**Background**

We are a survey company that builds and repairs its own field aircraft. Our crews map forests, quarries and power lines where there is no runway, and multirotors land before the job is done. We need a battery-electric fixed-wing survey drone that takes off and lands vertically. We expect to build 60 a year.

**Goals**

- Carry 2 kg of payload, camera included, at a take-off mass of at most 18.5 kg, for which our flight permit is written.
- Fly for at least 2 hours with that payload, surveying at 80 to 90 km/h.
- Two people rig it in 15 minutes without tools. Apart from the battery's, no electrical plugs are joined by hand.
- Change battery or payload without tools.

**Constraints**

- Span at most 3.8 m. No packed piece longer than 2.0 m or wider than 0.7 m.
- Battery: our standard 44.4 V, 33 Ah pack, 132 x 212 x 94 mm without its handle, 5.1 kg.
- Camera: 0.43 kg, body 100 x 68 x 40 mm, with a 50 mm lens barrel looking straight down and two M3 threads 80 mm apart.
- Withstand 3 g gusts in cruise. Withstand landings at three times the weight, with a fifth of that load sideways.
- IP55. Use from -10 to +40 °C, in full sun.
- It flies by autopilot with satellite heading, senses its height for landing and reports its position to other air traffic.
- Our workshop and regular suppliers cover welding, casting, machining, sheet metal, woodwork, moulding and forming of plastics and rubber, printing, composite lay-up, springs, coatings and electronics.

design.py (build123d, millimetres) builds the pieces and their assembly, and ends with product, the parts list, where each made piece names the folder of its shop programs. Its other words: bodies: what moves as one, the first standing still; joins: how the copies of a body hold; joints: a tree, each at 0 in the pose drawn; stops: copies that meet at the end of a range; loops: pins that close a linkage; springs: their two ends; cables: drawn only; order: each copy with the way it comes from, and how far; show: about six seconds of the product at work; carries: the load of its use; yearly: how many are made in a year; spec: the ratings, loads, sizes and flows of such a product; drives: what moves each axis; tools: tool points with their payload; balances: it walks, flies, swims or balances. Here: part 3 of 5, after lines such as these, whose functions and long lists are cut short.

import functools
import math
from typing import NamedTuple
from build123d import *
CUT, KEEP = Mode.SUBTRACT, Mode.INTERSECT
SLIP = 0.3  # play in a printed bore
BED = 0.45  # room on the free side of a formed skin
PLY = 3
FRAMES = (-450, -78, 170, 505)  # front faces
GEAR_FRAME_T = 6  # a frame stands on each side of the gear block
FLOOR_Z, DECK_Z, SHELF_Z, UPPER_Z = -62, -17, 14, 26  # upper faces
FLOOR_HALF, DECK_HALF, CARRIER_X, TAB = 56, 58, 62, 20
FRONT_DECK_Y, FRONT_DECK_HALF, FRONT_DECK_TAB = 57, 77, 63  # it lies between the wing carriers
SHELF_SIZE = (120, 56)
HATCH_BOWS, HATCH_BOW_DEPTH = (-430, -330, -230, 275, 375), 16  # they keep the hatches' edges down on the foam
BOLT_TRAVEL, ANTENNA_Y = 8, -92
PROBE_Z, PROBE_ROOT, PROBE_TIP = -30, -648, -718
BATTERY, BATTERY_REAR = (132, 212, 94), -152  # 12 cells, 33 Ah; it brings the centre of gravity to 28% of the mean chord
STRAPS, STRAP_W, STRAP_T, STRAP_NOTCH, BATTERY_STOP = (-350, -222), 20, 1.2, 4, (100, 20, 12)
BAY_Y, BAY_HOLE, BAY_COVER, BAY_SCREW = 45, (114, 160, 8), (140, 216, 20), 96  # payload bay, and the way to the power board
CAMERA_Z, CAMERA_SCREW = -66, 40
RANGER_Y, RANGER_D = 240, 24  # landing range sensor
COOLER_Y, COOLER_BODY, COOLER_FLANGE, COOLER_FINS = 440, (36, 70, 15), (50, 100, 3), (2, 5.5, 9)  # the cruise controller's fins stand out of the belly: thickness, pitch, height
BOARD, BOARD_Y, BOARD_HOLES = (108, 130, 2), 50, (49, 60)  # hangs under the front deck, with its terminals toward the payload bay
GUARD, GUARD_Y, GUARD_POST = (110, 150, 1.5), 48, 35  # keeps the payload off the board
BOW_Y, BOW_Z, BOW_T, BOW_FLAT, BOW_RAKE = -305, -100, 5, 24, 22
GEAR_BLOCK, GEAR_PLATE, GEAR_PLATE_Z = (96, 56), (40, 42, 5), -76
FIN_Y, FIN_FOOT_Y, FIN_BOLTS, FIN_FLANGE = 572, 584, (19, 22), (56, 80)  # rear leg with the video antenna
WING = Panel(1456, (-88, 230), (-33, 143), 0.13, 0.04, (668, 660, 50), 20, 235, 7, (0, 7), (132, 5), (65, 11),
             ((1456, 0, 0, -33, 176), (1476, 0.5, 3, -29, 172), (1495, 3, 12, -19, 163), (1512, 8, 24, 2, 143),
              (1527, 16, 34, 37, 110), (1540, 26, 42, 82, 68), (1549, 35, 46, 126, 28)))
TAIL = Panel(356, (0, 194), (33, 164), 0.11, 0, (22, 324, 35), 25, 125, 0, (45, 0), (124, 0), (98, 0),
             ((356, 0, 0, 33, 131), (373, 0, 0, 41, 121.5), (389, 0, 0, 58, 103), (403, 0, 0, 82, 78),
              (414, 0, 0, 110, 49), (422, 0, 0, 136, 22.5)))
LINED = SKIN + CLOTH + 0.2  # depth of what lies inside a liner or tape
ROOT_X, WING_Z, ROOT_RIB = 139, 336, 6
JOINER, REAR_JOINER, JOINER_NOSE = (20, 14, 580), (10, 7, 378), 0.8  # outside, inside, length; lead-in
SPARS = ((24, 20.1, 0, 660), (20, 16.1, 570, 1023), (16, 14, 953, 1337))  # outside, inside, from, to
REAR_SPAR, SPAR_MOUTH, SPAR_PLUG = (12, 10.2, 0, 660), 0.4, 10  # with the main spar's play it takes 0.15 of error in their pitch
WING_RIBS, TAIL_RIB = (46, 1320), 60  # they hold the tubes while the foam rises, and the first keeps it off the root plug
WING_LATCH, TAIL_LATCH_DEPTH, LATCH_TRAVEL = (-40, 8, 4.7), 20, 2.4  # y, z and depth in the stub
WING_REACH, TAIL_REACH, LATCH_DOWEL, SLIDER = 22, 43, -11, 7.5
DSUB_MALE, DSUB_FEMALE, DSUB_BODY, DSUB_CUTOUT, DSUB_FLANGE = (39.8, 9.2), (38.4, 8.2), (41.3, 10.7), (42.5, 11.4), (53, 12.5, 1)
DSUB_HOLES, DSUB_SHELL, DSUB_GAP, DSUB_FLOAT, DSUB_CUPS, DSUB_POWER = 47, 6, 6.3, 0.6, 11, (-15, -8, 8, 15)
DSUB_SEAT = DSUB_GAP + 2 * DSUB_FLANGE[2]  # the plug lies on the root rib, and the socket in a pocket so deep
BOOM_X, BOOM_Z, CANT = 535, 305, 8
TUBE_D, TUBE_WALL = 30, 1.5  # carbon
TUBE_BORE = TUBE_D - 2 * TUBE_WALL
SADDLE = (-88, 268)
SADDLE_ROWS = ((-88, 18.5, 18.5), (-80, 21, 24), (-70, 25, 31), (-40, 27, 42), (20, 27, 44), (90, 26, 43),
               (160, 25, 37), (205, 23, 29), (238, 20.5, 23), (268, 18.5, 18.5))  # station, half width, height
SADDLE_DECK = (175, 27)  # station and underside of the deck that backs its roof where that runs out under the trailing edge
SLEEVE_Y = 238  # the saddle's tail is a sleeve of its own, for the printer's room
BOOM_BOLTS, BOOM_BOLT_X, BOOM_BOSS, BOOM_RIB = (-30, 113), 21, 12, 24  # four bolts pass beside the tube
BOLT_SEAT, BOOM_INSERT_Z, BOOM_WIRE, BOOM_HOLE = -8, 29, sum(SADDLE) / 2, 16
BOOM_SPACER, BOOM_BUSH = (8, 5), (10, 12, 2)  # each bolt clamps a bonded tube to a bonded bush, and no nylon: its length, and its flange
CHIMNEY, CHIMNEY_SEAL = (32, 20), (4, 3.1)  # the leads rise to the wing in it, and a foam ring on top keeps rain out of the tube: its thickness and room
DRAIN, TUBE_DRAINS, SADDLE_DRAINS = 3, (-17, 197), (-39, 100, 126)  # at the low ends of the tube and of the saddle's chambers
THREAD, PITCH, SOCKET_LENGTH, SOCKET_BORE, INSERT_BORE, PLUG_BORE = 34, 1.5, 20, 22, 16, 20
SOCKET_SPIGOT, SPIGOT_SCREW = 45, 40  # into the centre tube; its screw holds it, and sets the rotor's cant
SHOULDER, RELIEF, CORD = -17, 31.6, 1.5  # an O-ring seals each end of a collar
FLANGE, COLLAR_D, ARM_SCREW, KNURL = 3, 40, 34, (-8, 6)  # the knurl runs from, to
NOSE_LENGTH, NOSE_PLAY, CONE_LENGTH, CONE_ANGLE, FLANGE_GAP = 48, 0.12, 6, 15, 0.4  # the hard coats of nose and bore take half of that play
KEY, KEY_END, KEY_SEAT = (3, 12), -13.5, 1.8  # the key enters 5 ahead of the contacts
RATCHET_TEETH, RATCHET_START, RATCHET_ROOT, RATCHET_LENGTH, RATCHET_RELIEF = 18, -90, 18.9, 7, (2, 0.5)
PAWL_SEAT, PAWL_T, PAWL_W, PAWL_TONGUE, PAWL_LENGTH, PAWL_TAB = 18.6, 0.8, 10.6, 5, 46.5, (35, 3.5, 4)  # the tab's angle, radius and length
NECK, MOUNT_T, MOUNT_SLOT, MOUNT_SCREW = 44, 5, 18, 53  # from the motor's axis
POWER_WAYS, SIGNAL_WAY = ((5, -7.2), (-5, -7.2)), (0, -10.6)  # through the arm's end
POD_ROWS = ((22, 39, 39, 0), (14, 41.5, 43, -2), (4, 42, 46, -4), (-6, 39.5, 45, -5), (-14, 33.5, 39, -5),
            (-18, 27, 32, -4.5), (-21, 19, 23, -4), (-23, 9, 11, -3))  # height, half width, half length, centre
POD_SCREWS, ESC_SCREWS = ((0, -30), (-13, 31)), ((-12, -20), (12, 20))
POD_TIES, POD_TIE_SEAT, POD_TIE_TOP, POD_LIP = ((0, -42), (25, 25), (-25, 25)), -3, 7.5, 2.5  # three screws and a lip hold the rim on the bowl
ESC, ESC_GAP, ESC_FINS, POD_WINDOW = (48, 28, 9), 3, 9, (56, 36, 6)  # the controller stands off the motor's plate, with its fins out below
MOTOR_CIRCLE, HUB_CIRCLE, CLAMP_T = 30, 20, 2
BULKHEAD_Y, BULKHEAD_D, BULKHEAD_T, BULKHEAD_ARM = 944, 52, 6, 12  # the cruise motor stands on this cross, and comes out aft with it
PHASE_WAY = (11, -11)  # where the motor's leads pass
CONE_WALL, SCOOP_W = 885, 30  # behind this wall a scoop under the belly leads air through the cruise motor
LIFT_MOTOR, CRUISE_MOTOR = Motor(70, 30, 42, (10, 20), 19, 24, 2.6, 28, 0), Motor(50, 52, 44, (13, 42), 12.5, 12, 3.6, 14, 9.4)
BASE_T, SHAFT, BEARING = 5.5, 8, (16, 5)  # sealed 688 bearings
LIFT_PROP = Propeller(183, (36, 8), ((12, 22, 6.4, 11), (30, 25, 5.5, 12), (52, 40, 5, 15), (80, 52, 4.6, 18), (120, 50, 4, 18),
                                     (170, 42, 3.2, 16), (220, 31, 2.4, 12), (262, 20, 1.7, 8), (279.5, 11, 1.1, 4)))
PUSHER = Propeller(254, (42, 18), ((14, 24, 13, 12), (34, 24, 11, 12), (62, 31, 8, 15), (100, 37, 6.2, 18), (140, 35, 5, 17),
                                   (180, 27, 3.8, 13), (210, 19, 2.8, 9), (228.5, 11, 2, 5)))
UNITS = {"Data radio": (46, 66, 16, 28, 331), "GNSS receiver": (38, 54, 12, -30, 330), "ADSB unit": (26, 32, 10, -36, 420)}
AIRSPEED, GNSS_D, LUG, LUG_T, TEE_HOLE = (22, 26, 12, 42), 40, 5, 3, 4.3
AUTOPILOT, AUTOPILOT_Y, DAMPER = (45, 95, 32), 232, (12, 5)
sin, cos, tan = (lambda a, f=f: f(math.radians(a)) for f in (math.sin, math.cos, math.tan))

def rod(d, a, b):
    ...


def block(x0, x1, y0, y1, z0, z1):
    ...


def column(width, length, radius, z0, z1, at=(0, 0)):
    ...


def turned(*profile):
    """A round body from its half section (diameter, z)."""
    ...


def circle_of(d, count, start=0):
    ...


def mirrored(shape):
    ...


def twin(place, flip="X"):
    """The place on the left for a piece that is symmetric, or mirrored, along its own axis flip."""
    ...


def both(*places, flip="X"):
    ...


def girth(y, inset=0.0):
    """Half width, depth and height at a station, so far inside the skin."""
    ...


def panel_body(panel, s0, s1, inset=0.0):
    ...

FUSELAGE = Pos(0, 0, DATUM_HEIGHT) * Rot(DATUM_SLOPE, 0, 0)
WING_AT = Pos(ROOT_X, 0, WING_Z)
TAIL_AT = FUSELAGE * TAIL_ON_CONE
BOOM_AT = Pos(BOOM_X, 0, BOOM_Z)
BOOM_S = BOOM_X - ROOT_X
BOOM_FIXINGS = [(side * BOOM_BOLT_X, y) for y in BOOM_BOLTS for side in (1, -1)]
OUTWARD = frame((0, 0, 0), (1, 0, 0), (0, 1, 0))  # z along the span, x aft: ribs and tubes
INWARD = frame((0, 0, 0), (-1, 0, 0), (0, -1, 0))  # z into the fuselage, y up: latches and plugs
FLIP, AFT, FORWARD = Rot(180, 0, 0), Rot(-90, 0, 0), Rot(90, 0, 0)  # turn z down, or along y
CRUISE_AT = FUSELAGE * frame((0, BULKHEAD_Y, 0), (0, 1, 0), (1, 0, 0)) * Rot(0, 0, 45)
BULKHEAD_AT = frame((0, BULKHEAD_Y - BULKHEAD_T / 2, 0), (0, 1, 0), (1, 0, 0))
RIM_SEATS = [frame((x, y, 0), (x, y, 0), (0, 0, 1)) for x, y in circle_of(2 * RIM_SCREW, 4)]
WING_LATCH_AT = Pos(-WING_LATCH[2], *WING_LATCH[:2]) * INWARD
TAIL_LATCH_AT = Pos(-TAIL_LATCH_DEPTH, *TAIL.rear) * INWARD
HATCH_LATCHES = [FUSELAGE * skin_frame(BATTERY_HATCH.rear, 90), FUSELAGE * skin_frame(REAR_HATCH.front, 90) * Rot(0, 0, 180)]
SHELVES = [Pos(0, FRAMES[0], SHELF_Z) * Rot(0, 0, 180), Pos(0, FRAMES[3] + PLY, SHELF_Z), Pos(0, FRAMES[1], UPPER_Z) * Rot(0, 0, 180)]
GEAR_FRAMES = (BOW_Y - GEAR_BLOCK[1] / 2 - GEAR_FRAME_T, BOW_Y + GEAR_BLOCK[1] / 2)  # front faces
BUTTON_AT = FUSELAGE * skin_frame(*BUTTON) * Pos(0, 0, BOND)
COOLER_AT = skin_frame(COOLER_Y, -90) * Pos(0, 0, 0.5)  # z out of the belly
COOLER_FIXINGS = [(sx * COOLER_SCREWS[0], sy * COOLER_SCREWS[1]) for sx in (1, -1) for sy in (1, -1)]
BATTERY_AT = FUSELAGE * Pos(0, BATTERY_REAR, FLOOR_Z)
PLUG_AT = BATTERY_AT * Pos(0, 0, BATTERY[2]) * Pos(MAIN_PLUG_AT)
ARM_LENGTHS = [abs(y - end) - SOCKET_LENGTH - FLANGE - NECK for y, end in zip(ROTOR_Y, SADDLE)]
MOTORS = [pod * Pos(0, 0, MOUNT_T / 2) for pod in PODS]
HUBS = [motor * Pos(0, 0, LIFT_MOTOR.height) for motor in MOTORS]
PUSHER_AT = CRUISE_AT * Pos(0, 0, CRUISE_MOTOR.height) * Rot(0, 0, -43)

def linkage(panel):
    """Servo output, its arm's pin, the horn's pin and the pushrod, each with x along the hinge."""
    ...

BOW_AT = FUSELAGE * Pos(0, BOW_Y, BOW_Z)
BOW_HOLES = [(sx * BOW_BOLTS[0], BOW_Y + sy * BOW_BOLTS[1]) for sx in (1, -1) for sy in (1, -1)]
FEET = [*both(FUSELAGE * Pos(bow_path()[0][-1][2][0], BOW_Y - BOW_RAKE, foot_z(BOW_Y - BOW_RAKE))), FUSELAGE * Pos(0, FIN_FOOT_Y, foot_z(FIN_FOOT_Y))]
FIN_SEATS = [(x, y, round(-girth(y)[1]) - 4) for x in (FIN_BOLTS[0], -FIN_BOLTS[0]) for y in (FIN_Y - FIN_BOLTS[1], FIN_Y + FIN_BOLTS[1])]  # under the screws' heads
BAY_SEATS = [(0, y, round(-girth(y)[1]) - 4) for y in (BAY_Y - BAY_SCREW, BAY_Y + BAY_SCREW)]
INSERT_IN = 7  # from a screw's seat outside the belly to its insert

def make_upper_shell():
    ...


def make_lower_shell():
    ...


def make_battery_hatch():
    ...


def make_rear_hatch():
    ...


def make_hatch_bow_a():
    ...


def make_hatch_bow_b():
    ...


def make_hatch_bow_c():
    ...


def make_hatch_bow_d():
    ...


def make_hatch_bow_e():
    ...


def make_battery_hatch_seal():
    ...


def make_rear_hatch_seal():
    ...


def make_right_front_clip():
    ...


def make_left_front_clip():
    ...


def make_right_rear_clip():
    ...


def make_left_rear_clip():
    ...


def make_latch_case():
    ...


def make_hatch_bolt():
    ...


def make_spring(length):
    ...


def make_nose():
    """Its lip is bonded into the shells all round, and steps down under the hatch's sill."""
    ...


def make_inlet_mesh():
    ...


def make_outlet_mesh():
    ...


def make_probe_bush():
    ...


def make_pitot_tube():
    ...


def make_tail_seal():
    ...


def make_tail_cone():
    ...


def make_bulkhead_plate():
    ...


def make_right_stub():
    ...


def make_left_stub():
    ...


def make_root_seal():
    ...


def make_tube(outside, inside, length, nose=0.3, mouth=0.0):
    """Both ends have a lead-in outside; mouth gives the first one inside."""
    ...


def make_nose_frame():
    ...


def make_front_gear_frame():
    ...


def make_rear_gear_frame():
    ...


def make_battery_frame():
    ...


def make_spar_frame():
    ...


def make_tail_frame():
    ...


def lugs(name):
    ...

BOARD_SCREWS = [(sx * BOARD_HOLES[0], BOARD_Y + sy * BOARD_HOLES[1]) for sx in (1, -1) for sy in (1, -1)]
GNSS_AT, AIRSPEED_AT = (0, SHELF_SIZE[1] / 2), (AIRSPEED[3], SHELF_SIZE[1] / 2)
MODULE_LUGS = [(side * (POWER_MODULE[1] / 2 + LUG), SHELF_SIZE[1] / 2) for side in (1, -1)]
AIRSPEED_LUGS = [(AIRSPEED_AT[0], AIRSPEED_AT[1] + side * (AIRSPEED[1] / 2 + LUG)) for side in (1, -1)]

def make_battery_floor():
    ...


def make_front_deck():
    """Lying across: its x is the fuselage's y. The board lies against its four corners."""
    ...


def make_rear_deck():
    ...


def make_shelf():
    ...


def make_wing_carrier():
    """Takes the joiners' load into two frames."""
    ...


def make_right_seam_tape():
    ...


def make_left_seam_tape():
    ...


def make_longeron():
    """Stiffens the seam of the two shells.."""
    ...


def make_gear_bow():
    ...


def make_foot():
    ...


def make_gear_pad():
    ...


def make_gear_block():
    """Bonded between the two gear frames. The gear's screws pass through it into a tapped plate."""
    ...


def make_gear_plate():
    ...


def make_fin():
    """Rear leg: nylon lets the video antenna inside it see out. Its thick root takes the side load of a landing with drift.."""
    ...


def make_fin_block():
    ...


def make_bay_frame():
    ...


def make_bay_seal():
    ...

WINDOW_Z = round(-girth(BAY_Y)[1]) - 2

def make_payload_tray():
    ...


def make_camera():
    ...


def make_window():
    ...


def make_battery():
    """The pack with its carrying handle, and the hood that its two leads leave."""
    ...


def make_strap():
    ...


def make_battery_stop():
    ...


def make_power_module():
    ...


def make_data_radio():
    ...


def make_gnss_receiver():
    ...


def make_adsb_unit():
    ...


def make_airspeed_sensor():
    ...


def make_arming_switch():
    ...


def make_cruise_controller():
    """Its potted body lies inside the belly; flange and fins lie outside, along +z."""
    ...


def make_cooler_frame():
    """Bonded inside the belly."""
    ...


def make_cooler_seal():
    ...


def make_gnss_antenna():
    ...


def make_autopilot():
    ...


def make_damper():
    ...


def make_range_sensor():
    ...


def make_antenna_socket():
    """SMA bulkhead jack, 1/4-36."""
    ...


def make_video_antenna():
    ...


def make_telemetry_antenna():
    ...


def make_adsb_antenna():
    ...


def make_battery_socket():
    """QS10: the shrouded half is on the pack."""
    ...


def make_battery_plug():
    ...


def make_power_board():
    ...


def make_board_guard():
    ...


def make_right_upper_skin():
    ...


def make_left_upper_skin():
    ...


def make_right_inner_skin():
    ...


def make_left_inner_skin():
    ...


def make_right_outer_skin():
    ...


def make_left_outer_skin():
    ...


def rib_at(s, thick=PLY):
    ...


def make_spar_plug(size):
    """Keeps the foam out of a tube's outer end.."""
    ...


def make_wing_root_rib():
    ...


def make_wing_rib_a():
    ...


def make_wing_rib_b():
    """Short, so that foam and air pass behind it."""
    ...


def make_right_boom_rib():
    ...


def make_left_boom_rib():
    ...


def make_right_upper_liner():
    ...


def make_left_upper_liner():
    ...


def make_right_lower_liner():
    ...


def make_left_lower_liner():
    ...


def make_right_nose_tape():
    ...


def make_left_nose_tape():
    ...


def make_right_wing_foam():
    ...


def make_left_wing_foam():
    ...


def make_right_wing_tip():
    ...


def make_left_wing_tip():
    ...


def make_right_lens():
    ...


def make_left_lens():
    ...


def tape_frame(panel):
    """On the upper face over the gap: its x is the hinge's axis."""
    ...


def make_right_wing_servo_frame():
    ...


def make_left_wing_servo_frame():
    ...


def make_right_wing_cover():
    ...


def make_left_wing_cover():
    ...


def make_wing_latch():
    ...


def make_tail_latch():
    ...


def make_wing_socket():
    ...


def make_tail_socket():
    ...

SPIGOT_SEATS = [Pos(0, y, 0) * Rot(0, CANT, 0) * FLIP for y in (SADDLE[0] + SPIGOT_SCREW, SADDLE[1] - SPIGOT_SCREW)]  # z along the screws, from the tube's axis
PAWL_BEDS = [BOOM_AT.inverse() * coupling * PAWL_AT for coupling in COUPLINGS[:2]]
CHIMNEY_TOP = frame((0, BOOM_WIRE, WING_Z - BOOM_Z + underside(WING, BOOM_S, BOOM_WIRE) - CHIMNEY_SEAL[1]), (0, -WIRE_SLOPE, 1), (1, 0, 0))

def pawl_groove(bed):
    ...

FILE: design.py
@functools.cache
def saddle():
    """Around the boom's axis, and cut to the wing's underside."""
    def outline(y, half, top, inset):
        halves = [[Vector((half - inset) * cos(a), y, high * sin(a)) for a in range(0, 181, 15)] for high in (top - inset, inset - 19)]
        return Wire([Edge.make_spline(points, parameters=list(range(13))) for points in halves])
    body = lambda inset: Solid.make_loft([outline(*row, inset) for row in SADDLE_ROWS])
    webs = [block(-40, 40, y0, y1, -30, 60) for y0, y1 in ((-100, -68), (SLEEVE_Y - 4, 300), *((y - 8, y + 8) for y in BOOM_BOLTS))]
    deck = block(-40, 40, SADDLE_DECK[0], SLEEVE_Y, SADDLE_DECK[1], 60)
    wing = lambda inset: BOOM_AT.inverse() * WING_AT * panel_body(WING, BOOM_S - 40, BOOM_S + 40, inset)
    with BuildPart() as part:
        add(body(0))
        add(body(1.3).cut(*webs, deck, *(bed * block(-7, 25, -7, 7, -6, 2) for bed in PAWL_BEDS)), mode=CUT)
        add(rod(CHIMNEY[0], (0, BOOM_WIRE, 6), (0, BOOM_WIRE, 25)))
        add([rod(CHIMNEY[1], (0, BOOM_WIRE, 0), (0, BOOM_WIRE, 30)), CHIMNEY_TOP * rod(CHIMNEY[0] + 1, (0, 0, 0), (0, 0, 10))], mode=CUT)
        add([bed * block(-7, 9, -7, 7, -2, 1) for bed in PAWL_BEDS])  # cheeks that keep the pawl from swinging
        add(wing(-BED), mode=CUT)
        add(block(-40, 40, -100, 300, WING_Z - BOOM_Z - 1, 80), mode=CUT)
        add([rod(BOOM_BOSS, (x, y, BOLT_SEAT), (x, y, WING_Z - BOOM_Z)).cut(wing(LINED)) for x, y in BOOM_FIXINGS])  # bear on the boom rib, through the skin
        add(rod(TUBE_D + SLIP, (0, SADDLE[0] - 1, 0), (0, SADDLE[1] + 1, 0)), mode=CUT)
        for x, y in BOOM_FIXINGS:
            add([rod(BOOM_SPACER[0] + SLIP, (x, y, -30), (x, y, 40)), rod(9.4, (x, y, -30), (x, y, BOLT_SEAT))], mode=CUT)
        add([*(seat * rod(3.4, (0, 0, 0), (0, 0, 30)) for seat in SPIGOT_SEATS), *map(pawl_groove, PAWL_BEDS)], mode=CUT)
        add([rod(DRAIN, (0, y, -30), (0, y, 0)) for y in TUBE_DRAINS + SADDLE_DRAINS], mode=CUT)
    return part.part


def saddle_part(keep):
    with BuildPart() as part:
        add(saddle())
        split(bisect_by=Plane(origin=(0, SLEEVE_Y, 0), z_dir=(0, 1, 0)), keep=keep)
    return part.part


def make_right_saddle():
    return saddle_part(Keep.BOTTOM)


def make_left_saddle():
    return mirrored(make_right_saddle())


def make_boom_sleeve():
    """Clears the pawl of either boom."""
    with BuildPart() as part:
        add(saddle_part(Keep.TOP))
        add(pawl_groove(PAWL_BEDS[1]).mirror(Plane.YZ), mode=CUT)
    return part.part


def make_saddle_seal():
    return make_ring(*CHIMNEY[::-1], CHIMNEY_SEAL[0])


def make_boom_spacer():
    return make_ring(*BOOM_SPACER[::-1], BOOM_INSERT_Z - BOLT_SEAT)


BUSH_TAP, BUSH_DRILL = 8.5, 9.7
BUSH_OUTSIDE = [(BOOM_SPACER[0] - 0.6, 0), (BOOM_SPACER[0], 0.3), (BOOM_SPACER[0], BOOM_BUSH[0]), (BOOM_BUSH[1], BOOM_BUSH[0]), (BOOM_BUSH[1], BOOM_BUSH[0] + BOOM_BUSH[2])]


def make_boom_insert():
    """Blind, so that the foam stays out of its thread.."""
    return turned(*BUSH_OUTSIDE, (0, BUSH_OUTSIDE[-1][1]), (0, BUSH_DRILL), (3.3, BUSH_DRILL), (3.3, BUSH_TAP), (4, BUSH_TAP), (4, 0))


def make_centre_tube():
    """The same piece lies end for end in the left saddle."""
    with BuildPart() as part:
        add(rod(TUBE_D, (0, SADDLE[0], 0), (0, SADDLE[1], 0)))
        add(rod(TUBE_BORE, (0, SADDLE[0], 0), (0, SADDLE[1], 0)), mode=CUT)
        add([rod(BOOM_HOLE, (0, BOOM_WIRE, 0), (0, BOOM_WIRE, 20)), *(seat * rod(3.2, (0, 0, 0), (0, 0, 20)) for seat in SPIGOT_SEATS)], mode=CUT)
        add([rod(DRAIN, (0, y, -20), (0, y, 0)) for y in TUBE_DRAINS], mode=CUT)
    return part.part


def arm_holes(length):
    return ARM_SCREW - FLANGE, length - (MOUNT_SCREW - NECK)


def arm(length):
    with BuildPart() as part:
        add(turned((TUBE_BORE, 0), (TUBE_D, 0), (TUBE_D, length), (TUBE_BORE, length)))
        add([rod(3.2, (0, 0, z), (0, 20, z)) for z in arm_holes(length)], mode=CUT)
    return part.part


def make_front_arm():
    return arm(ARM_LENGTHS[0])


def make_rear_arm():
    return arm(ARM_LENGTHS[1])


FERRULE = TUBE_BORE - 0.25  # glued into the tubes
SOCKET_END, INSERT_SEAT, INSERT_FLANGE, INSERT_LENGTH = -SOCKET_LENGTH - SOCKET_SPIGOT, -NOSE_LENGTH - 3.5, 1.5, 14
SOCKET_OUTSIDE = [(THREAD - 2, 0), (THREAD, -1), (THREAD, -14), (RELIEF, -14), (RELIEF, SHOULDER), (37, SHOULDER), (37, -SOCKET_LENGTH),
                  (FERRULE, -SOCKET_LENGTH), (FERRULE, SOCKET_END + 0.5), (FERRULE - 1, SOCKET_END)]
SOCKET_INSIDE = [(SOCKET_BORE + 2 * CONE_LENGTH * tan(CONE_ANGLE), 0), (SOCKET_BORE, -CONE_LENGTH), (SOCKET_BORE, INSERT_SEAT), (INSERT_BORE, INSERT_SEAT), (INSERT_BORE, SOCKET_END)]
KEYWAY = (KEY[0] + 0.06, SOCKET_BORE / 2 + KEY[0] - KEY_SEAT + 0.1, 0.5 - KEY_END)  # width, radius where its flanks end, depth
LUG_WAY, LUG_LENGTH = (3, 9.5), 3  # through the insert's seat: width and reach


def make_boom_socket():
    wide, reach, deep = KEYWAY
    with BuildPart() as part:
        add(turned(*SOCKET_OUTSIDE, *SOCKET_INSIDE[::-1]))
        add(column(wide, 2 * reach + KEY[0], KEY[0] / 2, -deep, 1) & block(-5, 5, 0, 20, -deep, 1), mode=CUT)  # keeps the motor upright
        add(block(0, LUG_WAY[1], -LUG_WAY[0] / 2, LUG_WAY[0] / 2, SOCKET_END, INSERT_SEAT), mode=CUT)
        add(rod(3, (0, 0, -SOCKET_LENGTH - SPIGOT_SCREW), (0, -20, -SOCKET_LENGTH - SPIGOT_SCREW)), mode=CUT)
    return part.part


NOSE_D, PLUG_END = SOCKET_BORE - NOSE_PLAY, 42
PLUG_CONE = [(NOSE_D, -CONE_LENGTH - NOSE_PLAY / 2 / tan(CONE_ANGLE)), (SOCKET_BORE + 2 * (CONE_LENGTH + FLANGE_GAP) * tan(CONE_ANGLE), FLANGE_GAP)]
PLUG_OUTSIDE = [(NOSE_D - 1, -NOSE_LENGTH), (NOSE_D, 0.5 - NOSE_LENGTH), *PLUG_CONE, (32, FLANGE_GAP), (32, FLANGE), (FERRULE, FLANGE), (FERRULE, PLUG_END - 0.5), (FERRULE - 1, PLUG_END)]
PLUG_INSIDE = [(INSERT_BORE, -NOSE_LENGTH), (INSERT_BORE, 2 * FLANGE), (PLUG_BORE, 2 * FLANGE), (PLUG_BORE, PLUG_END)]
KEY_AT = Pos(0, NOSE_D / 2 - KEY_SEAT, KEY_END + KEY[1] / 2) * AFT  # z out of its seat


def slot_body(wide, long, high):
    with BuildPart() as part:
        with BuildSketch():
            SlotOverall(long, wide, rotation=90)
        extrude(amount=high)
    return part.part


def make_boom_key():
    """Parallel key with round ends, DIN 6885 A."""
    return slot_body(*KEY, KEY[0])


def plug_lug(less, high):
    return Pos(0, INSERT_BORE / 2 - 1, -NOSE_LENGTH) * AFT * slot_body(KEY[0] - less, 2 * LUG_LENGTH - less, high)


def make_boom_plug():
    with BuildPart() as part:
        add(turned(*PLUG_OUTSIDE, *PLUG_INSIDE[::-1]))
        add([KEY_AT * slot_body(*KEY, 2 * KEY[0]), plug_lug(0, 6), rod(3, (0, 0, ARM_SCREW), (0, 20, ARM_SCREW))], mode=CUT)
    return part.part


MOUTH, COLLAR_END, LIP_GROOVE, LIP_BORE = SHOULDER + 0.3, 8, (4.5, 6.5), TUBE_D + 0.4
SEAL_BORE, GROOVE_D, THREAD_START = RELIEF + 2.5, TUBE_D + 2.5, -10  # both rings are squeezed from 1.5 to 1.25
COLLAR_OUTSIDE = [(COLLAR_D - 1, MOUTH), (COLLAR_D, MOUTH + 0.5), (COLLAR_D, COLLAR_END - 1), (COLLAR_D - 2, COLLAR_END)]
COLLAR_INSIDE = [(SEAL_BORE + 0.8, MOUTH), (SEAL_BORE, MOUTH + 0.7), (SEAL_BORE, THREAD_START), (THREAD, THREAD_START), (THREAD, -1), (THREAD + 0.6, -1), (THREAD + 0.6, FLANGE),
                 (LIP_BORE, FLANGE), (LIP_BORE, LIP_GROOVE[0]), (GROOVE_D, LIP_GROOVE[0]), (GROOVE_D, LIP_GROOVE[1]), (LIP_BORE, LIP_GROOVE[1]), (LIP_BORE, COLLAR_END)]

def make_boom_collar():
    """Knurled for the hand, and greased. Its teeth slip under the pawl as it is tightened."""
    cutter, rise = RATCHET_RELIEF
    with BuildPart() as part:
        add(turned(*COLLAR_OUTSIDE, *COLLAR_INSIDE[::-1]))
        with BuildSketch(mode=Mode.PRIVATE) as gap:
            with Locations((RATCHET_ROOT, cutter / 2)):
                Rectangle(3, 6, align=(Align.MIN, Align.MIN))
            with Locations((RATCHET_ROOT + rise + 1.5, cutter / 2)):
                SlotCenterToCenter(3, cutter)
        with BuildSketch(Plane.XY.offset(MOUTH)), PolarLocations(0, RATCHET_TEETH, RATCHET_START):
            add(gap.sketch)
        extrude(amount=RATCHET_LENGTH, mode=CUT)
    return part.part


def pawl_blank(end):
    half = PAWL_W / 2
    with BuildSketch() as outline:
        Polygon((-5, -half), (end, -half), (end, PAWL_TONGUE - half), (SPIGOT_SCREW + 2, PAWL_TONGUE - half), (SPIGOT_SCREW - 10, half), (-5, half), align=None)
        fillet(outline.vertices().group_by(Axis.X)[0], 2)
        Circle(1.7, mode=CUT)
    return outline.sketch


def make_collar_pawl():
    """Its tongue presses on the back of a tooth, with its edge against the next.."""
    angle, radius, tab = PAWL_TAB
    with BuildPart() as part:
        extrude(pawl_blank(PAWL_LENGTH), PAWL_T, dir=(0, 0, 1))
        revolve(part.faces().sort_by(Axis.X)[-1], Axis((PAWL_LENGTH, 0, PAWL_T + radius), (0, -1, 0)), angle)
        extrude(part.faces().sort_by(Axis.X)[-1], tab)
    return part.part


ARM_CONTACTS = [(4, 0, 4), (-4, 0, 3.5), (1.5, -5, 1), (-1.5, -5, 1)]  # place and diameter: they mate one way only
# Each corner's inserts have their coding post in another place: a wrong arm stops before its contacts touch or its collar finds the thread
CODINGS, CODING_POST = {"A": (2.5, 5.3), "B": (-2.5, 5.3), "C": (4.8, -4.2), "D": (-4.8, -4.2)}, (2, 12)


def make_arm_plug(code):
    """Its flange seats on the nose's end, and its lug lies in a notch in line with the key."""
    face = -NOSE_LENGTH - INSERT_FLANGE
    with BuildPart() as part:
        add(turned((0, face), (SOCKET_BORE - 0.6, face), (SOCKET_BORE - 0.6, -NOSE_LENGTH), (INSERT_BORE - 0.1, -NOSE_LENGTH),
                   (INSERT_BORE - 0.1, INSERT_LENGTH - NOSE_LENGTH), (0, INSERT_LENGTH - NOSE_LENGTH)))
        add(plug_lug(0.06, 3) & block(-5, 5, 0, 20, face, 0))
        add([rod(d, (x, y, face - 7), (x, y, face)) for x, y, d in ARM_CONTACTS])
        add(Pos(*CODINGS[code], face - CODING_POST[1]) * dowel(CODING_POST[0], CODING_POST[1] + 1))
    return part.part


def make_arm_socket(code):
    """Goes in last, from the mouth, on leads that were drawn out there. Its sprung contacts float."""
    face = INSERT_SEAT + INSERT_FLANGE
    with BuildPart() as part:
        add(turned((0, face), (SOCKET_BORE - 0.6, face), (SOCKET_BORE - 0.6, INSERT_SEAT), (INSERT_BORE - 0.1, INSERT_SEAT),
                   (INSERT_BORE - 0.1, INSERT_SEAT - INSERT_LENGTH), (0, INSERT_SEAT - INSERT_LENGTH)))
        add(block(0, LUG_WAY[1] - 0.2, 0.03 - LUG_WAY[0] / 2, LUG_WAY[0] / 2 - 0.03, INSERT_SEAT - LUG_LENGTH, INSERT_SEAT))
        holes = [*((x, y, d, 8) for x, y, d in ARM_CONTACTS), (*CODINGS[code], CODING_POST[0] + 0.2, CODING_POST[1])]
        add([Pos(x, y, face) * turned((0, -deep), (d, -deep), (d, -0.6), (d + 0.8, 0), (0, 0)) for x, y, d, deep in holes], mode=CUT)
    return part.part


FORK = MOUNT_T + 0.2
END_OUTSIDE = [(FERRULE - 1, -22), (FERRULE, -21.5), (FERRULE, 0), (TUBE_D, 0), (TUBE_D, 2)]
END_WAYS = [*((6.5, *place) for place in POWER_WAYS), (3, *SIGNAL_WAY)]


def make_arm_end():
    """Fork in the arm's end that the motor plate is bonded and pinned in.."""
    with BuildPart() as part:
        add(turned((0, -22), *END_OUTSIDE, (0, 2)))
        add(block(-20, 20, -FORK / 2, FORK / 2, 2 - MOUNT_SLOT, 3), mode=CUT)
        add([rod(d, (x, y, -23), (x, y, 3)) for d, x, y in END_WAYS], mode=CUT)
        add(rod(3.2, (0, 0, NECK - MOUNT_SCREW), (0, 20, NECK - MOUNT_SCREW)), mode=CUT)
    return part.part


PLATE_TAPS = [*POD_SCREWS, *ESC_SCREWS, (0, MOUNT_SCREW)]


def make_motor_plate():
    with BuildPart() as part:
        with BuildSketch():
            with Locations((0, 1)):
                RectangleRounded(36, 76, 8)
            with Locations((0, NECK - 2 + MOUNT_SLOT - 15)):
                Rectangle(26, 30)
            Circle(6, mode=CUT)
            with Locations(*PLATE_TAPS):
                Circle(1.5, mode=CUT)
        extrude(amount=MOUNT_T / 2, both=True)
        with Locations(*[Pos(x, y, -MOUNT_T / 2) * FLIP for x, y in circle_of(MOTOR_CIRCLE, 4, 45)]):
            CounterSinkHole(2.25, 4.5, counter_sink_angle=90)
    return part.part


def pod_body(inset):
    """The round part and the neck."""
    rings = [Pos(0, y, z + inset * max(0, 4 - z) / 22) * Rot(0, 0, 90) * Wire.make_ellipse(b - 1.2 * inset + 0.01, a - 1.2 * inset) for z, a, b, y in POD_ROWS]
    necks = [Plane.XZ.offset(-y) * Wire.make_ellipse(a - inset + 0.01, b - inset)
             for y, a, b in ((18, 33, 19.6), (36, 25, 19.4), (54, 19.6, 18.6), (72 - 5 * inset, 16.4 + inset, 16.4 + inset))]
    return [Solid.make_loft(rings), Solid.make_loft(necks)]


@functools.cache
def pod():
    tie = rod(8, (0, 0, -30), (0, 0, POD_TIE_TOP)).fuse(block(0, 14, -2, 2, -30, POD_TIE_TOP))
    with BuildPart() as part:
        add(pod_body(0))
        add(pod_body(1.2), mode=CUT)
        add([rod(TUBE_D + SLIP, (0, 50, 0), (0, 80, 0)), rod(LIFT_MOTOR.d + 5, (0, 0, 18), (0, 0, 30))], mode=CUT)
        add([rod(9, (x, y, -30), (x, y, -MOUNT_T / 2)) & wall for (x, y), wall in zip(POD_SCREWS, pod_body(0.5))])
        add([Pos(x, y) * Rot(0, 0, math.degrees(math.atan2(y, x))) * tie & pod_body(0.5)[0] for x, y in POD_TIES])
        for x, y in POD_SCREWS:
            add([rod(3.4, (x, y, -30), (x, y, 0)), rod(6.4, (x, y, -30), (x, y, -MOUNT_T / 2 - 3))], mode=CUT)
        add([Pos(x, y) * turned((0, -30), (5.9, -30), (5.9, POD_TIE_SEAT), (3.2, POD_TIE_SEAT), (3.2, 0.5), (2.2, 1), (2.2, POD_TIE_TOP), (0, POD_TIE_TOP)) for x, y in POD_TIES], mode=CUT)
        add(column(*POD_WINDOW, -30, -12), mode=CUT)  # the motor draws its air past the controller's fins, and rain drains
    return part.part


def make_pod_bowl():
    band = lambda inset, z0, z1: pod_body(inset)[0].cut(pod_body(2.3)[0]) & block(-50, 50, -60, 12, z0, z1)
    with BuildPart() as part:
        add(pod())
        split(bisect_by=Plane.XY, keep=Keep.BOTTOM)
        add([band(0.7, -2, 0), band(1.45, -1, POD_LIP).cut(block(-4.5, 4.5, -60, 0, -5, 5))])
    return part.part


def make_pod_rim():
    with BuildPart() as part:
        add(pod())
        split(bisect_by=Plane.XY, keep=Keep.TOP)
    return part.part


def make_lift_controller():
    wide, long, high = ESC
    with BuildPart() as part:
        add(column(wide, long, 3, -ESC_GAP - high - ESC_FINS, -ESC_GAP))
        add([block(x - 1.6, x + 1.6, -long, long, -30, -ESC_GAP - high) for x in range(-20, 21, 5)], mode=CUT)
        add([column(9, 16, 4, -ESC_GAP - LUG_T, -ESC_GAP, (x, y - math.copysign(3.5, y))) for x, y in ESC_SCREWS])
        add([rod(6, (x, y, -ESC_GAP), (x, y, 0)) for x, y in ESC_SCREWS])
        add([rod(3.4, (x, y, -ESC_GAP - LUG_T), (x, y, 0)) for x, y in ESC_SCREWS], mode=CUT)
    return part.part


# ---------------------------------------------------------------- motors and propellers (bought)

def bearing_heights(motor):
    return 2, motor.stack[1] + 2 - BEARING[1]


def make_stator(motor):
    """Base, bearing tube and laminated teeth."""
    (z0, z1), (low, high), face = motor.stack, bearing_heights(motor), motor.d / 2 - 4.4
    shoe = 2 * face * tan(180 / motor.teeth) - 1.8
    with BuildPart() as part:
        add(turned((14, 0), (motor.base, 0), (motor.base, BASE_T), (20, BASE_T), (20, z1 + 2), (BEARING[0], z1 + 2), (BEARING[0], high), (14, high),
                   (14, low + BEARING[1]), (BEARING[0], low + BEARING[1]), (BEARING[0], low), (14, low)))
        with BuildSketch(Plane.XY.offset(z0)):
            Circle(motor.yoke)
            with PolarLocations((motor.yoke + face) / 2 - 0.5, motor.teeth):
                Rectangle(face - motor.yoke, motor.tooth)
            with PolarLocations(face - 0.9, motor.teeth):
                Rectangle(1.2, shoe)
            Circle(9.5, mode=CUT)
        extrude(amount=z1 - z0)
        add([rod(4, (x, y, 0), (x, y, BASE_T)) for x, y in circle_of(MOTOR_CIRCLE, 4, 45)], mode=CUT)
        if motor.window:
            add([rod(motor.window, (x, y, 0), (x, y, BASE_T)) for x, y in circle_of(2 * math.hypot(*PHASE_WAY), 4)], mode=CUT)
    return part.part


def make_winding(motor):
    (z0, z1), r0, r1 = motor.stack, motor.yoke + 0.4, motor.d / 2 - 6.2
    wide = lambda r: r * tan(180 / motor.teeth) - 0.2
    with BuildPart() as coil:
        with BuildSketch(Plane.XY.offset(z0 - 2)):
            Polygon((r0, -wide(r0)), (r1, -wide(r1)), (r1, wide(r1)), (r0, wide(r0)), align=None)
        extrude(amount=z1 - z0 + 4)
        add(block(0, r1 + 1, -motor.tooth / 2, motor.tooth / 2, z0, z1), mode=CUT)
    with BuildPart() as part:
        add(turned((2 * r0 + 1, z0 - 3), (2 * r0 + 4, z0 - 3), (2 * r0 + 4, z0 - 1.5), (2 * r0 + 1, z0 - 1.5)))  # phase links
        with PolarLocations(0, motor.teeth):
            add(coil.part)
    return part.part


def make_bell(motor):
    """Rotor can with its magnets, shaft and the collar that keeps it in."""
    (z0, z1), d, top = motor.stack, motor.d, motor.height
    with BuildPart() as part:
        add(turned((0, 0.8), (10, 0.8), (10, 2), (SHAFT, 2), (SHAFT, z1 + 2), (10, z1 + 2), (10, top - 7), (28, top - 7), (28, top - 3), (d - 4, top - 6), (d - 4, z0 - 3),
                   (d, z0 - 3), (d, top - 5), (d - 3, top - 3), (32, top), (SHAFT, top), (SHAFT, top + 5), (0, top + 5)))
        with BuildSketch(Plane.XY.offset(z0)):
            with PolarLocations(d / 2 - 2.8, motor.poles):
                Rectangle(2.2, math.pi * (d - 8) / motor.poles - 1.6)
        extrude(amount=z1 - z0)
        with BuildSketch(Plane.XY.offset(top - 6.5)):
            with PolarLocations(d / 4 + 6.5, 6):
                SlotOverall(d / 4.4, d / 2 - 21, rotation=90)
        extrude(amount=7, mode=CUT)  # vents
        add([rod(3, (x, y, top - 7), (x, y, top)) for x, y in circle_of(HUB_CIRCLE, 4, 45)], mode=CUT)
    return part.part


def make_ring(inside, outside, length):
    return turned((inside, 0), (outside, 0), (outside, length), (inside, length))


def propeller(prop):
    """Turns anticlockwise, seen from +z, and pulls toward +z."""
    def section(r, chord, thick, lead):
        angle = min(math.degrees(math.atan(prop.pitch / (2 * math.pi * r))), 0.42 * (r - prop.blade[0][0]) * prop.pitch / 183)
        faces = [[Vector(r, lead - chord * (1 - cos(a)) / 2, thick * (share * sin(a) * (1 + 0.5 * cos(a)) - 0.15)) for a in range(0, 181, 30)] for share in (0.6, -0.3)]
        return Pos(0, 0, prop.hub[1] / 2 + 0.6) * Rot(angle, 0, 0) * Wire([Edge.make_spline(points, parameters=list(range(7))) for points in faces])
    blade = Solid.make_loft([section(*row) for row in prop.blade])
    with BuildPart() as part:
        add(rod(prop.hub[0], (0, 0, 0), (0, 0, prop.hub[1])))
        add([blade, Rot(0, 0, 180) * blade])
        add([rod(SHAFT + 0.05, (0, 0, 0), (0, 0, prop.hub[1])), *(rod(3.2, (x, y, 0), (x, y, prop.hub[1])) for x, y in circle_of(HUB_CIRCLE, 4, 45))], mode=CUT)
    return part.part


@functools.cache
def make_ccw_propeller():
    return propeller(LIFT_PROP)


def make_cw_propeller():
    return mirrored(make_ccw_propeller())


def make_pusher():
    return propeller(PUSHER)


def make_prop_clamp():
    with BuildPart() as part:
        with BuildSketch():
            Circle(15)
            Circle(3, mode=CUT)
            with PolarLocations(HUB_CIRCLE / 2, 4, 45):
                Circle(1.7, mode=CUT)
        extrude(amount=CLAMP_T)
    return part.part


# ---------------------------------------------------------------- standard parts

def screw(d, length, head, key, depth):
    top = max(z for _, z in head)
    with BuildPart() as part:
        add(turned((0, -length), (0.77 * d, -length), (d, 0.12 * d - length), *head, (0, top)))
        with BuildSketch(Plane.XY.offset(top)):
            RegularPolygon(key / 2, 6, major_radius=False)
        extrude(amount=-depth, mode=CUT)
    return part.part


def cap_screw(d, length):
    wide, key = {2: (3.8, 1.5), 3: (5.5, 2.5), 4: (7, 3)}[d]
    return screw(d, length, [(d, 0), (wide, 0), (wide, 0.9 * d), (0.9 * wide, d)], key, 0.55 * d)


def button_screw(d, length):
    return screw(d, length, [(d, 0), (1.9 * d, 0), (1.9 * d, 0.08 * d), (1.73 * d, 0.22 * d), (1.3 * d, 0.42 * d), (0.8 * d, 0.55 * d)], {3: 2, 4: 2.5}[d], 0.33 * d)


def sunk_screw(d, length):
    return screw(d, length, [(d, -0.62 * d), (2.24 * d, 0)], {3: 2, 4: 2.5}[d], 0.44 * d)


def tapping_screw(d, length):
    return screw(d, length, [(d, 0), (1.9 * d, 0), (1.9 * d, 0.48 * d), (1.25 * d, 0.83 * d)], 0.7 * d, 0.45 * d)


def thumb_screw(length):
    return turned((0, -length), (3.1, -length), (4, 0.5 - length), (4, 0), (8, 0), (8, 3), (16, 3), (16, 6.5), (0, 6.5))


def nut(d, flats, height, collar=0.0):
    with BuildPart() as part:
        with BuildSketch():
            RegularPolygon(flats / 2, 6, major_radius=False)
        extrude(amount=height)
        if collar:
            add(turned((0, height), (0.94 * flats, height), (0.8 * flats, height + collar), (0, height + collar)))
        add(rod(d, (0, 0, 0), (0, 0, height + collar)), mode=CUT)
    return part.part


def dowel(d, length):
    return turned((0, 0), (0.8 * d, 0), (d, 0.1 * d), (d, length - 0.1 * d), (0.8 * d, length), (0, length))


def make_grommet(hole, bore, length):
    return turned((bore, -1.5), (hole + 3, -1.5), (hole + 3, 0), (hole - 0.1, 0), (hole - 0.1, length), (bore, length))


def make_tee_nut():
    """M3; its flange lies on z = 0, and its barrel in the plywood below."""
    return turned((3, 0.2 - PLY), (TEE_HOLE - 0.1, 0.2 - PLY), (TEE_HOLE - 0.1, 0), (9, 0), (9, 0.8), (3, 0.8))


def make_o_ring(bore):
    with BuildPart() as part:
        Torus((bore + CORD) / 2, CORD / 2)
    return part.part


def make_guard_post():
    """Hexagon spacer, M3 outside and inside; its stud points to -z."""
    with BuildPart() as part:
        with BuildSketch():
            RegularPolygon(2.75, 6, major_radius=False)
        extrude(amount=GUARD_POST)
        add(rod(3, (0, 0, -6), (0, 0, 0)))
        add(rod(3, (0, 0, GUARD_POST - 7), (0, 0, GUARD_POST)), mode=CUT)
    return part.part


def make_insert(d, length):
    return turned((d, -length), (d + 1, -length), (d + 1, 0), (d, 0))


# ---------------------------------------------------------------- assembly

PANELS = ((WING, WING_AT), (TAIL, TAIL_AT))
SERVOS, ARM_PINS, HORN_PINS, PUSHRODS = zip(*([place * p for p in linkage(panel)] for panel, place in PANELS))
LINK_PINS = [pin for pair in zip(ARM_PINS, HORN_PINS) for pin in pair]
LATCHES = [WING_AT * WING_LATCH_AT, TAIL_AT * TAIL_LATCH_AT]
WING_PLUG_AT, TAIL_PLUG_AT = WING_AT * Pos(0, *WING.plug) * INWARD, TAIL_AT * Pos(0, *TAIL.plug) * INWARD
LATCH_PIN_AT = WING_AT * Pos(0, *WING_LATCH[:2]) * INWARD
DECK = FUSELAGE * Pos(0, 0, DECK_Z)
FRONT_DECK = FUSELAGE * Pos(0, 0, UPPER_Z - PLY)
BOARD_AT, MODULE_SHELF = FRONT_DECK * Pos(0, BOARD_Y, 0) * Rot(0, 180, 0), FUSELAGE * SHELVES[2]
UNIT_LUGS = [*(DECK * Pos(x, y) for name in UNITS for x, y in lugs(name)), *(FUSELAGE * SHELVES[0] * Pos(x, y) for x, y in AIRSPEED_LUGS),
             *(MODULE_SHELF * Pos(x, y) for x, y in MODULE_LUGS)]
BOARD_LUGS, GUARD_DROP = [FRONT_DECK * Pos(x, y) * FLIP for x, y in BOARD_SCREWS], BOARD[2] + GUARD_POST + GUARD[2]
BELLY_SEATS = [*(FUSELAGE * Pos(x, y, BOW_Z) for x, y in BOW_HOLES), *(FUSELAGE * Pos(seat) for seat in FIN_SEATS + BAY_SEATS)]
STOPS_Y = [BATTERY_REAR - BATTERY[1] / 2 + side * (BATTERY[1] / 2 + 1 + BATTERY_STOP[1] / 2) for side in (1, -1)]
SPRINGS = {"Latch spring": (6, 15), "Hatch spring": (17, 35)}  # from the slider to its housing
ENGINES = [*((LIFT_MOTOR, place) for place in MOTORS), (CRUISE_MOTOR, CRUISE_AT)]
BEARINGS = [place * Pos(0, 0, z) for motor, place in ENGINES for z in bearing_heights(motor)]
CLAMPS = [*(hub * Pos(0, 0, LIFT_PROP.hub[1]) for hub in HUBS), PUSHER_AT * Pos(0, 0, PUSHER.hub[1])]
BELL_TURN = Rot(0, 0, -43)


def copies(shape, places):
    return [place * shape for place in places]


def spar(size, place, centre, **lead_in):
    outside, inside, start, end = size
    return copies(make_tube(outside, inside, end - start, **lead_in), both(place * Pos(start, *centre) * OUTWARD))


def spar_plugs(size, place, centre):
    return copies(make_spar_plug(size), both(place * Pos(size[3], *centre) * OUTWARD))


def over_horn(panel):
    return tape_frame(panel) * Pos(panel.link - panel.flap[1] / 2, 0, 0)


def ribs(shape, place):
    return copies(shape, both(place, flip="Z"))


def on_deck(name):
    return DECK * Pos(*UNITS[name][3:])


if __name__ == "__main__":
    assembly = Compound(children=[
        FUSELAGE * make_lower_shell(),  # Lower shell-1
        FUSELAGE * make_upper_shell(),  # Upper shell-1
        FUSELAGE * make_nose(),  # Nose-1
        FUSELAGE * make_tail_cone(),  # Tail cone-1
        FUSELAGE * make_inlet_mesh(),  # Inlet mesh-1
        FUSELAGE * make_outlet_mesh(),  # Outlet mesh-1
        FUSELAGE * make_battery_hatch(),  # Battery hatch-1
        FUSELAGE * make_rear_hatch(),  # Rear hatch-1
        FUSELAGE * Pos(0, HATCH_BOWS[0] + PLY, 0) * FORWARD * make_hatch_bow_a(),  # Hatch bow A-1
        FUSELAGE * Pos(0, HATCH_BOWS[1] + PLY, 0) * FORWARD * make_hatch_bow_b(),  # Hatch bow B-1
        FUSELAGE * Pos(0, HATCH_BOWS[2] + PLY, 0) * FORWARD * make_hatch_bow_c(),  # Hatch bow C-1
        FUSELAGE * Pos(0, HATCH_BOWS[3] + PLY, 0) * FORWARD * make_hatch_bow_d(),  # Hatch bow D-1
        FUSELAGE * Pos(0, HATCH_BOWS[4] + PLY, 0) * FORWARD * make_hatch_bow_e(),  # Hatch bow E-1
        FUSELAGE * make_battery_hatch_seal(),  # Battery hatch seal-1
        FUSELAGE * make_rear_hatch_seal(),  # Rear hatch seal-1
        FUSELAGE * make_right_front_clip(),  # Right front clip-1
        FUSELAGE * make_left_front_clip(),  # Left front clip-1
        FUSELAGE * make_right_rear_clip(),  # Right rear clip-1
        FUSELAGE * make_left_rear_clip(),  # Left rear clip-1
        *copies(make_latch_case(), HATCH_LATCHES),  # Latch case
        *copies(make_hatch_bolt(), [p * Pos(0, 0, 0.25) for p in HATCH_LATCHES]),  # Hatch bolt
        *copies(make_spring(18), [p * Pos(0, SPRINGS["Hatch spring"][0], 2.3) * AFT for p in HATCH_LATCHES]),  # Hatch spring
        FUSELAGE * Pos(0, PROBE_ROOT, PROBE_Z) * FORWARD * make_probe_bush(),  # Probe bush-1
        FUSELAGE * Pos(0, PROBE_ROOT, PROBE_Z) * FORWARD * make_pitot_tube(),  # Pitot tube-1
        FUSELAGE * Pos(0, ANTENNA_Y, girth(ANTENNA_Y)[2] + 0.1) * make_antenna_socket(),  # Antenna socket-1
        FUSELAGE * Pos(0, FRAMES[0] + PLY, 0) * FORWARD * make_nose_frame(),  # Nose frame-1
        FUSELAGE * Pos(0, GEAR_FRAMES[0] + GEAR_FRAME_T, 0) * FORWARD * make_front_gear_frame(),  # Front gear frame-1
        FUSELAGE * Pos(0, GEAR_FRAMES[1] + GEAR_FRAME_T, 0) * FORWARD * make_rear_gear_frame(),  # Rear gear frame-1
        FUSELAGE * Pos(0, FRAMES[1] + PLY, 0) * FORWARD * make_battery_frame(),  # Battery frame-1
        FUSELAGE * Pos(0, FRAMES[2] + PLY, 0) * FORWARD * make_spar_frame(),  # Spar frame-1
        FUSELAGE * Pos(0, FRAMES[3] + PLY, 0) * FORWARD * make_tail_frame(),  # Tail frame-1
        FUSELAGE * Pos(0, 0, FLOOR_Z - PLY) * make_battery_floor(),  # Battery floor-1
        FRONT_DECK * Pos(0, FRONT_DECK_Y, 0) * Rot(0, 0, 90) * make_front_deck(),  # Front deck-1
        DECK * Pos(0, 0, -PLY) * make_rear_deck(),  # Rear deck-1
        *copies(make_shelf(), [FUSELAGE * p * Pos(0, 0, -PLY) for p in SHELVES]),  # Shelf
        *ribs(make_wing_carrier(), FUSELAGE * Pos(CARRIER_X, 0, 0) * OUTWARD),  # Wing carrier
        *ribs(make_longeron(), FUSELAGE),  # Longeron
        FUSELAGE * make_right_seam_tape(),  # Right seam tape-1
        FUSELAGE * make_left_seam_tape(),  # Left seam tape-1
        WING_AT * Pos(-ROOT_X - JOINER[2] / 2, *WING.spar) * OUTWARD * make_tube(*JOINER, JOINER_NOSE),  # Main joiner-1
        WING_AT * Pos(-ROOT_X - REAR_JOINER[2] / 2, *WING.rear) * OUTWARD * make_tube(*REAR_JOINER, JOINER_NOSE),  # Rear joiner-1
        WING_AT * make_right_stub(),  # Right stub-1
        twin(WING_AT) * make_left_stub(),  # Left stub-1
        *copies(make_wing_socket(), both(WING_PLUG_AT * Pos(0, 0, DSUB_SEAT) * FLIP)),  # Wing socket
        *copies(tapping_screw(2.9, 13), both(*[WING_PLUG_AT * Pos(x * DSUB_HOLES / 2, 0, DSUB_SEAT - DSUB_FLANGE[2]) * FLIP for x in (1, -1)])),  # Socket screw
        *copies(make_root_seal(), both(WING_PLUG_AT)),  # Root seal
        *copies(make_tail_socket(), both(TAIL_PLUG_AT)),  # Tail socket
        *copies(make_tail_seal(), both(TAIL_PLUG_AT, flip="Y")),  # Tail seal
        *copies(make_wing_latch(), both(LATCHES[0])),  # Wing latch
        *copies(make_tail_latch(), both(LATCHES[1])),  # Tail latch
        *copies(make_spring(9), both(*[p * Pos(0, SPRINGS["Latch spring"][0], 0) * AFT for p in LATCHES])),  # Latch spring
        *copies(dowel(2, 8), both(*[p * Pos(0, LATCH_DOWEL, -4) for p in LATCHES])),  # Latch dowel
        BOW_AT * make_gear_bow(),  # Gear bow-1
        *copies(make_foot(), FEET),  # Foot
        FUSELAGE * make_gear_pad(),  # Gear pad-1
        FUSELAGE * make_gear_block(),  # Gear block-1
        FUSELAGE * Pos(0, BOW_Y, GEAR_PLATE_Z) * make_gear_plate(),  # Gear plate-1
        FUSELAGE * make_fin(),  # Fin-1
        FUSELAGE * make_fin_block(),  # Fin block-1
        FUSELAGE * Pos(0, FIN_Y, -58) * make_video_antenna(),  # Video antenna-1
        *copies(make_insert(4, 8), [p * Pos(0, 0, INSERT_IN) * FLIP for p in BELLY_SEATS[4:]]),  # Belly insert
        *copies(button_screw(4, 35), [p * Pos(0, 0, -BOW_T) * FLIP for p in BELLY_SEATS[:4]]),  # Gear screw
        *copies(button_screw(4, 16), [p * FLIP for p in BELLY_SEATS[4:8]]),  # Fin screw
        *copies(thumb_screw(16), [p * FLIP for p in BELLY_SEATS[8:]]),  # Thumb screw
        FUSELAGE * make_bay_frame(),  # Bay frame-1
        FUSELAGE * make_bay_seal(),  # Bay seal-1
        FUSELAGE * make_payload_tray(),  # Payload tray-1
        FUSELAGE * Pos(0, BAY_Y, WINDOW_Z) * make_window(),  # Window-1
        FUSELAGE * Pos(0, BAY_Y, CAMERA_Z) * make_camera(),  # Camera-1
        *copies(make_ring(3.2, 7, 0.5), [FUSELAGE * Pos(x, BAY_Y, CAMERA_Z - 3) * FLIP for x in (CAMERA_SCREW, -CAMERA_SCREW)]),  # Sealing washer
        *copies(button_screw(3, 8), [FUSELAGE * Pos(x, BAY_Y, CAMERA_Z - 3.5) * FLIP for x in (CAMERA_SCREW, -CAMERA_SCREW)]),  # Camera screw
        FUSELAGE * Pos(0, RANGER_Y, round(-girth(RANGER_Y)[1]) - 2) * make_range_sensor(),  # Range sensor-1
        BATTERY_AT * make_battery(),  # Battery-1
        *copies(make_strap(), [FUSELAGE * Pos(0, y, FLOOR_Z) for y in STRAPS]),  # Strap
        *copies(make_battery_stop(), [FUSELAGE * Pos(0, y, FLOOR_Z + BATTERY_STOP[2] / 2) for y in STOPS_Y]),  # Battery stop
        PLUG_AT * make_battery_socket(),  # Battery socket-1
        PLUG_AT * make_battery_plug(),  # Battery plug-1
        BOARD_AT * make_power_board(),  # Power board-1
        *copies(make_guard_post(), [p * Pos(0, 0, BOARD[2]) for p in BOARD_LUGS]),  # Guard post
        FRONT_DECK * Pos(0, GUARD_Y, -GUARD_DROP) * make_board_guard(),  # Board guard-1
        *copies(button_screw(3, 6), [p * Pos(0, 0, GUARD_DROP) for p in BOARD_LUGS]),  # Board screw
        MODULE_SHELF * Pos(0, SHELF_SIZE[1] / 2, 0) * Rot(0, 0, 90) * make_power_module(),  # Power module-1
        on_deck("Data radio") * make_data_radio(),  # Data radio-1
        on_deck("GNSS receiver") * make_gnss_receiver(),  # GNSS receiver-1
        on_deck("ADSB unit") * make_adsb_unit(),  # ADSB unit-1
        FUSELAGE * COOLER_AT * make_cruise_controller(),  # Cruise controller-1
        FUSELAGE * make_cooler_frame(),  # Cooler frame-1
        FUSELAGE * COOLER_AT * make_cooler_seal(),  # Cooler seal-1
        *copies(make_insert(3, 6), [FUSELAGE * COOLER_AT * Pos(x, y) for x, y in COOLER_FIXINGS]),  # Cooler insert
        *copies(button_screw(3, 8), [FUSELAGE * COOLER_AT * Pos(x, y, COOLER_FLANGE[2]) for x, y in COOLER_FIXINGS]),  # Cooler screw
        BUTTON_AT * make_arming_switch(),  # Arming switch-1
        FUSELAGE * SHELVES[0] * Pos(AIRSPEED_AT) * make_airspeed_sensor(),  # Airspeed sensor-1
        *copies(make_gnss_antenna(), [FUSELAGE * p * Pos(GNSS_AT) for p in SHELVES[:2]]),  # GNSS antenna
        FUSELAGE * make_telemetry_antenna(),  # Telemetry antenna-1
        FUSELAGE * make_adsb_antenna(),  # ADSB antenna-1
        *copies(button_screw(3, 8), [p * Pos(0, 0, LUG_T) for p in UNIT_LUGS]),  # Unit screw
        *copies(make_tee_nut(), [p * Pos(0, 0, -PLY) * FLIP for p in UNIT_LUGS + BOARD_LUGS]),  # Tee nut
        DECK * Pos(0, AUTOPILOT_Y, DAMPER[1]) * make_autopilot(),  # Autopilot-1
        *copies(make_damper(), [DECK * Pos(x, AUTOPILOT_Y + y) for x in (14, -14) for y in (38, -38)]),  # Damper
        FUSELAGE * BULKHEAD_AT * make_bulkhead_plate(),  # Bulkhead plate-1

        *copies(make_ring(4.3, 9, 0.8), [CRUISE_AT * Pos(x, y, -BULKHEAD_T) * FLIP for x, y in circle_of(MOTOR_CIRCLE, 4, 45)]),  # Bulkhead washer
        *copies(button_screw(4, 12), [CRUISE_AT * Pos(x, y, -BULKHEAD_T - 0.8) * FLIP for x, y in circle_of(MOTOR_CIRCLE, 4, 45)]),  # Bulkhead screw
        *copies(sunk_screw(3, 8), [FUSELAGE * BULKHEAD_AT * p for p in RIM_SEATS]),  # Rim screw
        FUSELAGE * Pos(PHASE_WAY[0], CONE_WALL + 2, PHASE_WAY[1]) * FORWARD * make_grommet(12, 8.8, 4),  # Cone grommet-1
        CRUISE_AT * make_stator(CRUISE_MOTOR),  # Cruise stator-1
        CRUISE_AT * make_winding(CRUISE_MOTOR),  # Cruise winding-1
        CRUISE_AT * BELL_TURN * make_bell(CRUISE_MOTOR),  # Cruise bell-1
        *copies(make_ring(10.7, *BEARING), BEARINGS[8:]),  # Cruise outer race
        *copies(make_ring(SHAFT, 10.6, BEARING[1]), BEARINGS[8:]),  # Cruise inner race
        PUSHER_AT * Pos(0, 0, PUSHER.hub[1]) * FLIP * make_pusher(),  # Pusher-1
        *copies(cap_screw(3, 25), [CLAMPS[4] * Pos(x, y, CLAMP_T) for x, y in circle_of(HUB_CIRCLE, 4, 45)]),  # Pusher screw
        WING_AT * make_right_upper_skin(),  # Right upper skin-1
        WING_AT * make_right_inner_skin(),  # Right inner skin-1
        WING_AT * make_right_outer_skin(),  # Right outer skin-1
        WING_AT * make_right_boom_rib(),  # Right boom rib-1
        WING_AT * make_right_wing_tip(),  # Right wing tip-1
        WING_AT * make_right_lens(),  # Right lens-1
        WING_AT * make_right_wing_cover(),  # Right wing cover-1
        WING_AT * make_right_wing_servo_frame(),  # Right wing servo frame-1
        WING_AT * make_right_upper_liner(),  # Right upper liner-1
        WING_AT * make_right_lower_liner(),  # Right lower liner-1
        WING_AT * make_right_nose_tape(),  # Right nose tape-1
        WING_AT * make_right_wing_foam(),  # Right wing foam-1
        BOOM_AT * make_right_saddle(),  # Right saddle-1
        twin(WING_AT) * make_left_upper_skin(),  # Left upper skin-1
        twin(WING_AT) * make_left_inner_skin(),  # Left inner skin-1
        twin(WING_AT) * make_left_outer_skin(),  # Left outer skin-1
        twin(WING_AT) * make_left_boom_rib(),  # Left boom rib-1
        twin(WING_AT) * make_left_wing_tip(),  # Left wing tip-1
        twin(WING_AT) * make_left_lens(),  # Left lens-1
        twin(WING_AT) * make_left_wing_cover(),  # Left wing cover-1
        twin(WING_AT) * make_left_wing_servo_frame(),  # Left wing servo frame-1
        twin(WING_AT) * make_left_upper_liner(),  # Left upper liner-1
        twin(WING_AT) * make_left_lower_liner(),  # Left lower liner-1
        twin(WING_AT) * make_left_nose_tape(),  # Left nose tape-1
        twin(WING_AT) * make_left_wing_foam(),  # Left wing foam-1
        twin(BOOM_AT) * make_left_saddle(),  # Left saddle-1
        *spar(SPARS[0], WING_AT, WING.spar, mouth=2 * SPAR_MOUTH),  # Inner spar
        *spar(SPARS[1], WING_AT, WING.spar),  # Middle spar
        *spar(SPARS[2], WING_AT, WING.spar),  # Outer spar
        *spar(REAR_SPAR, WING_AT, WING.rear, nose=0.2, mouth=SPAR_MOUTH),  # Rear spar
        *spar_plugs(SPARS[2], WING_AT, WING.spar),  # Outer spar plug
        *spar_plugs(REAR_SPAR, WING_AT, WING.rear),  # Rear spar plug
        *ribs(make_wing_root_rib(), WING_AT * rib_at(0, ROOT_RIB)),  # Wing root rib
        *ribs(make_wing_rib_a(), WING_AT * rib_at(WING_RIBS[0])),  # Wing rib A
        *ribs(make_wing_rib_b(), WING_AT * rib_at(WING_RIBS[1])),  # Wing rib B
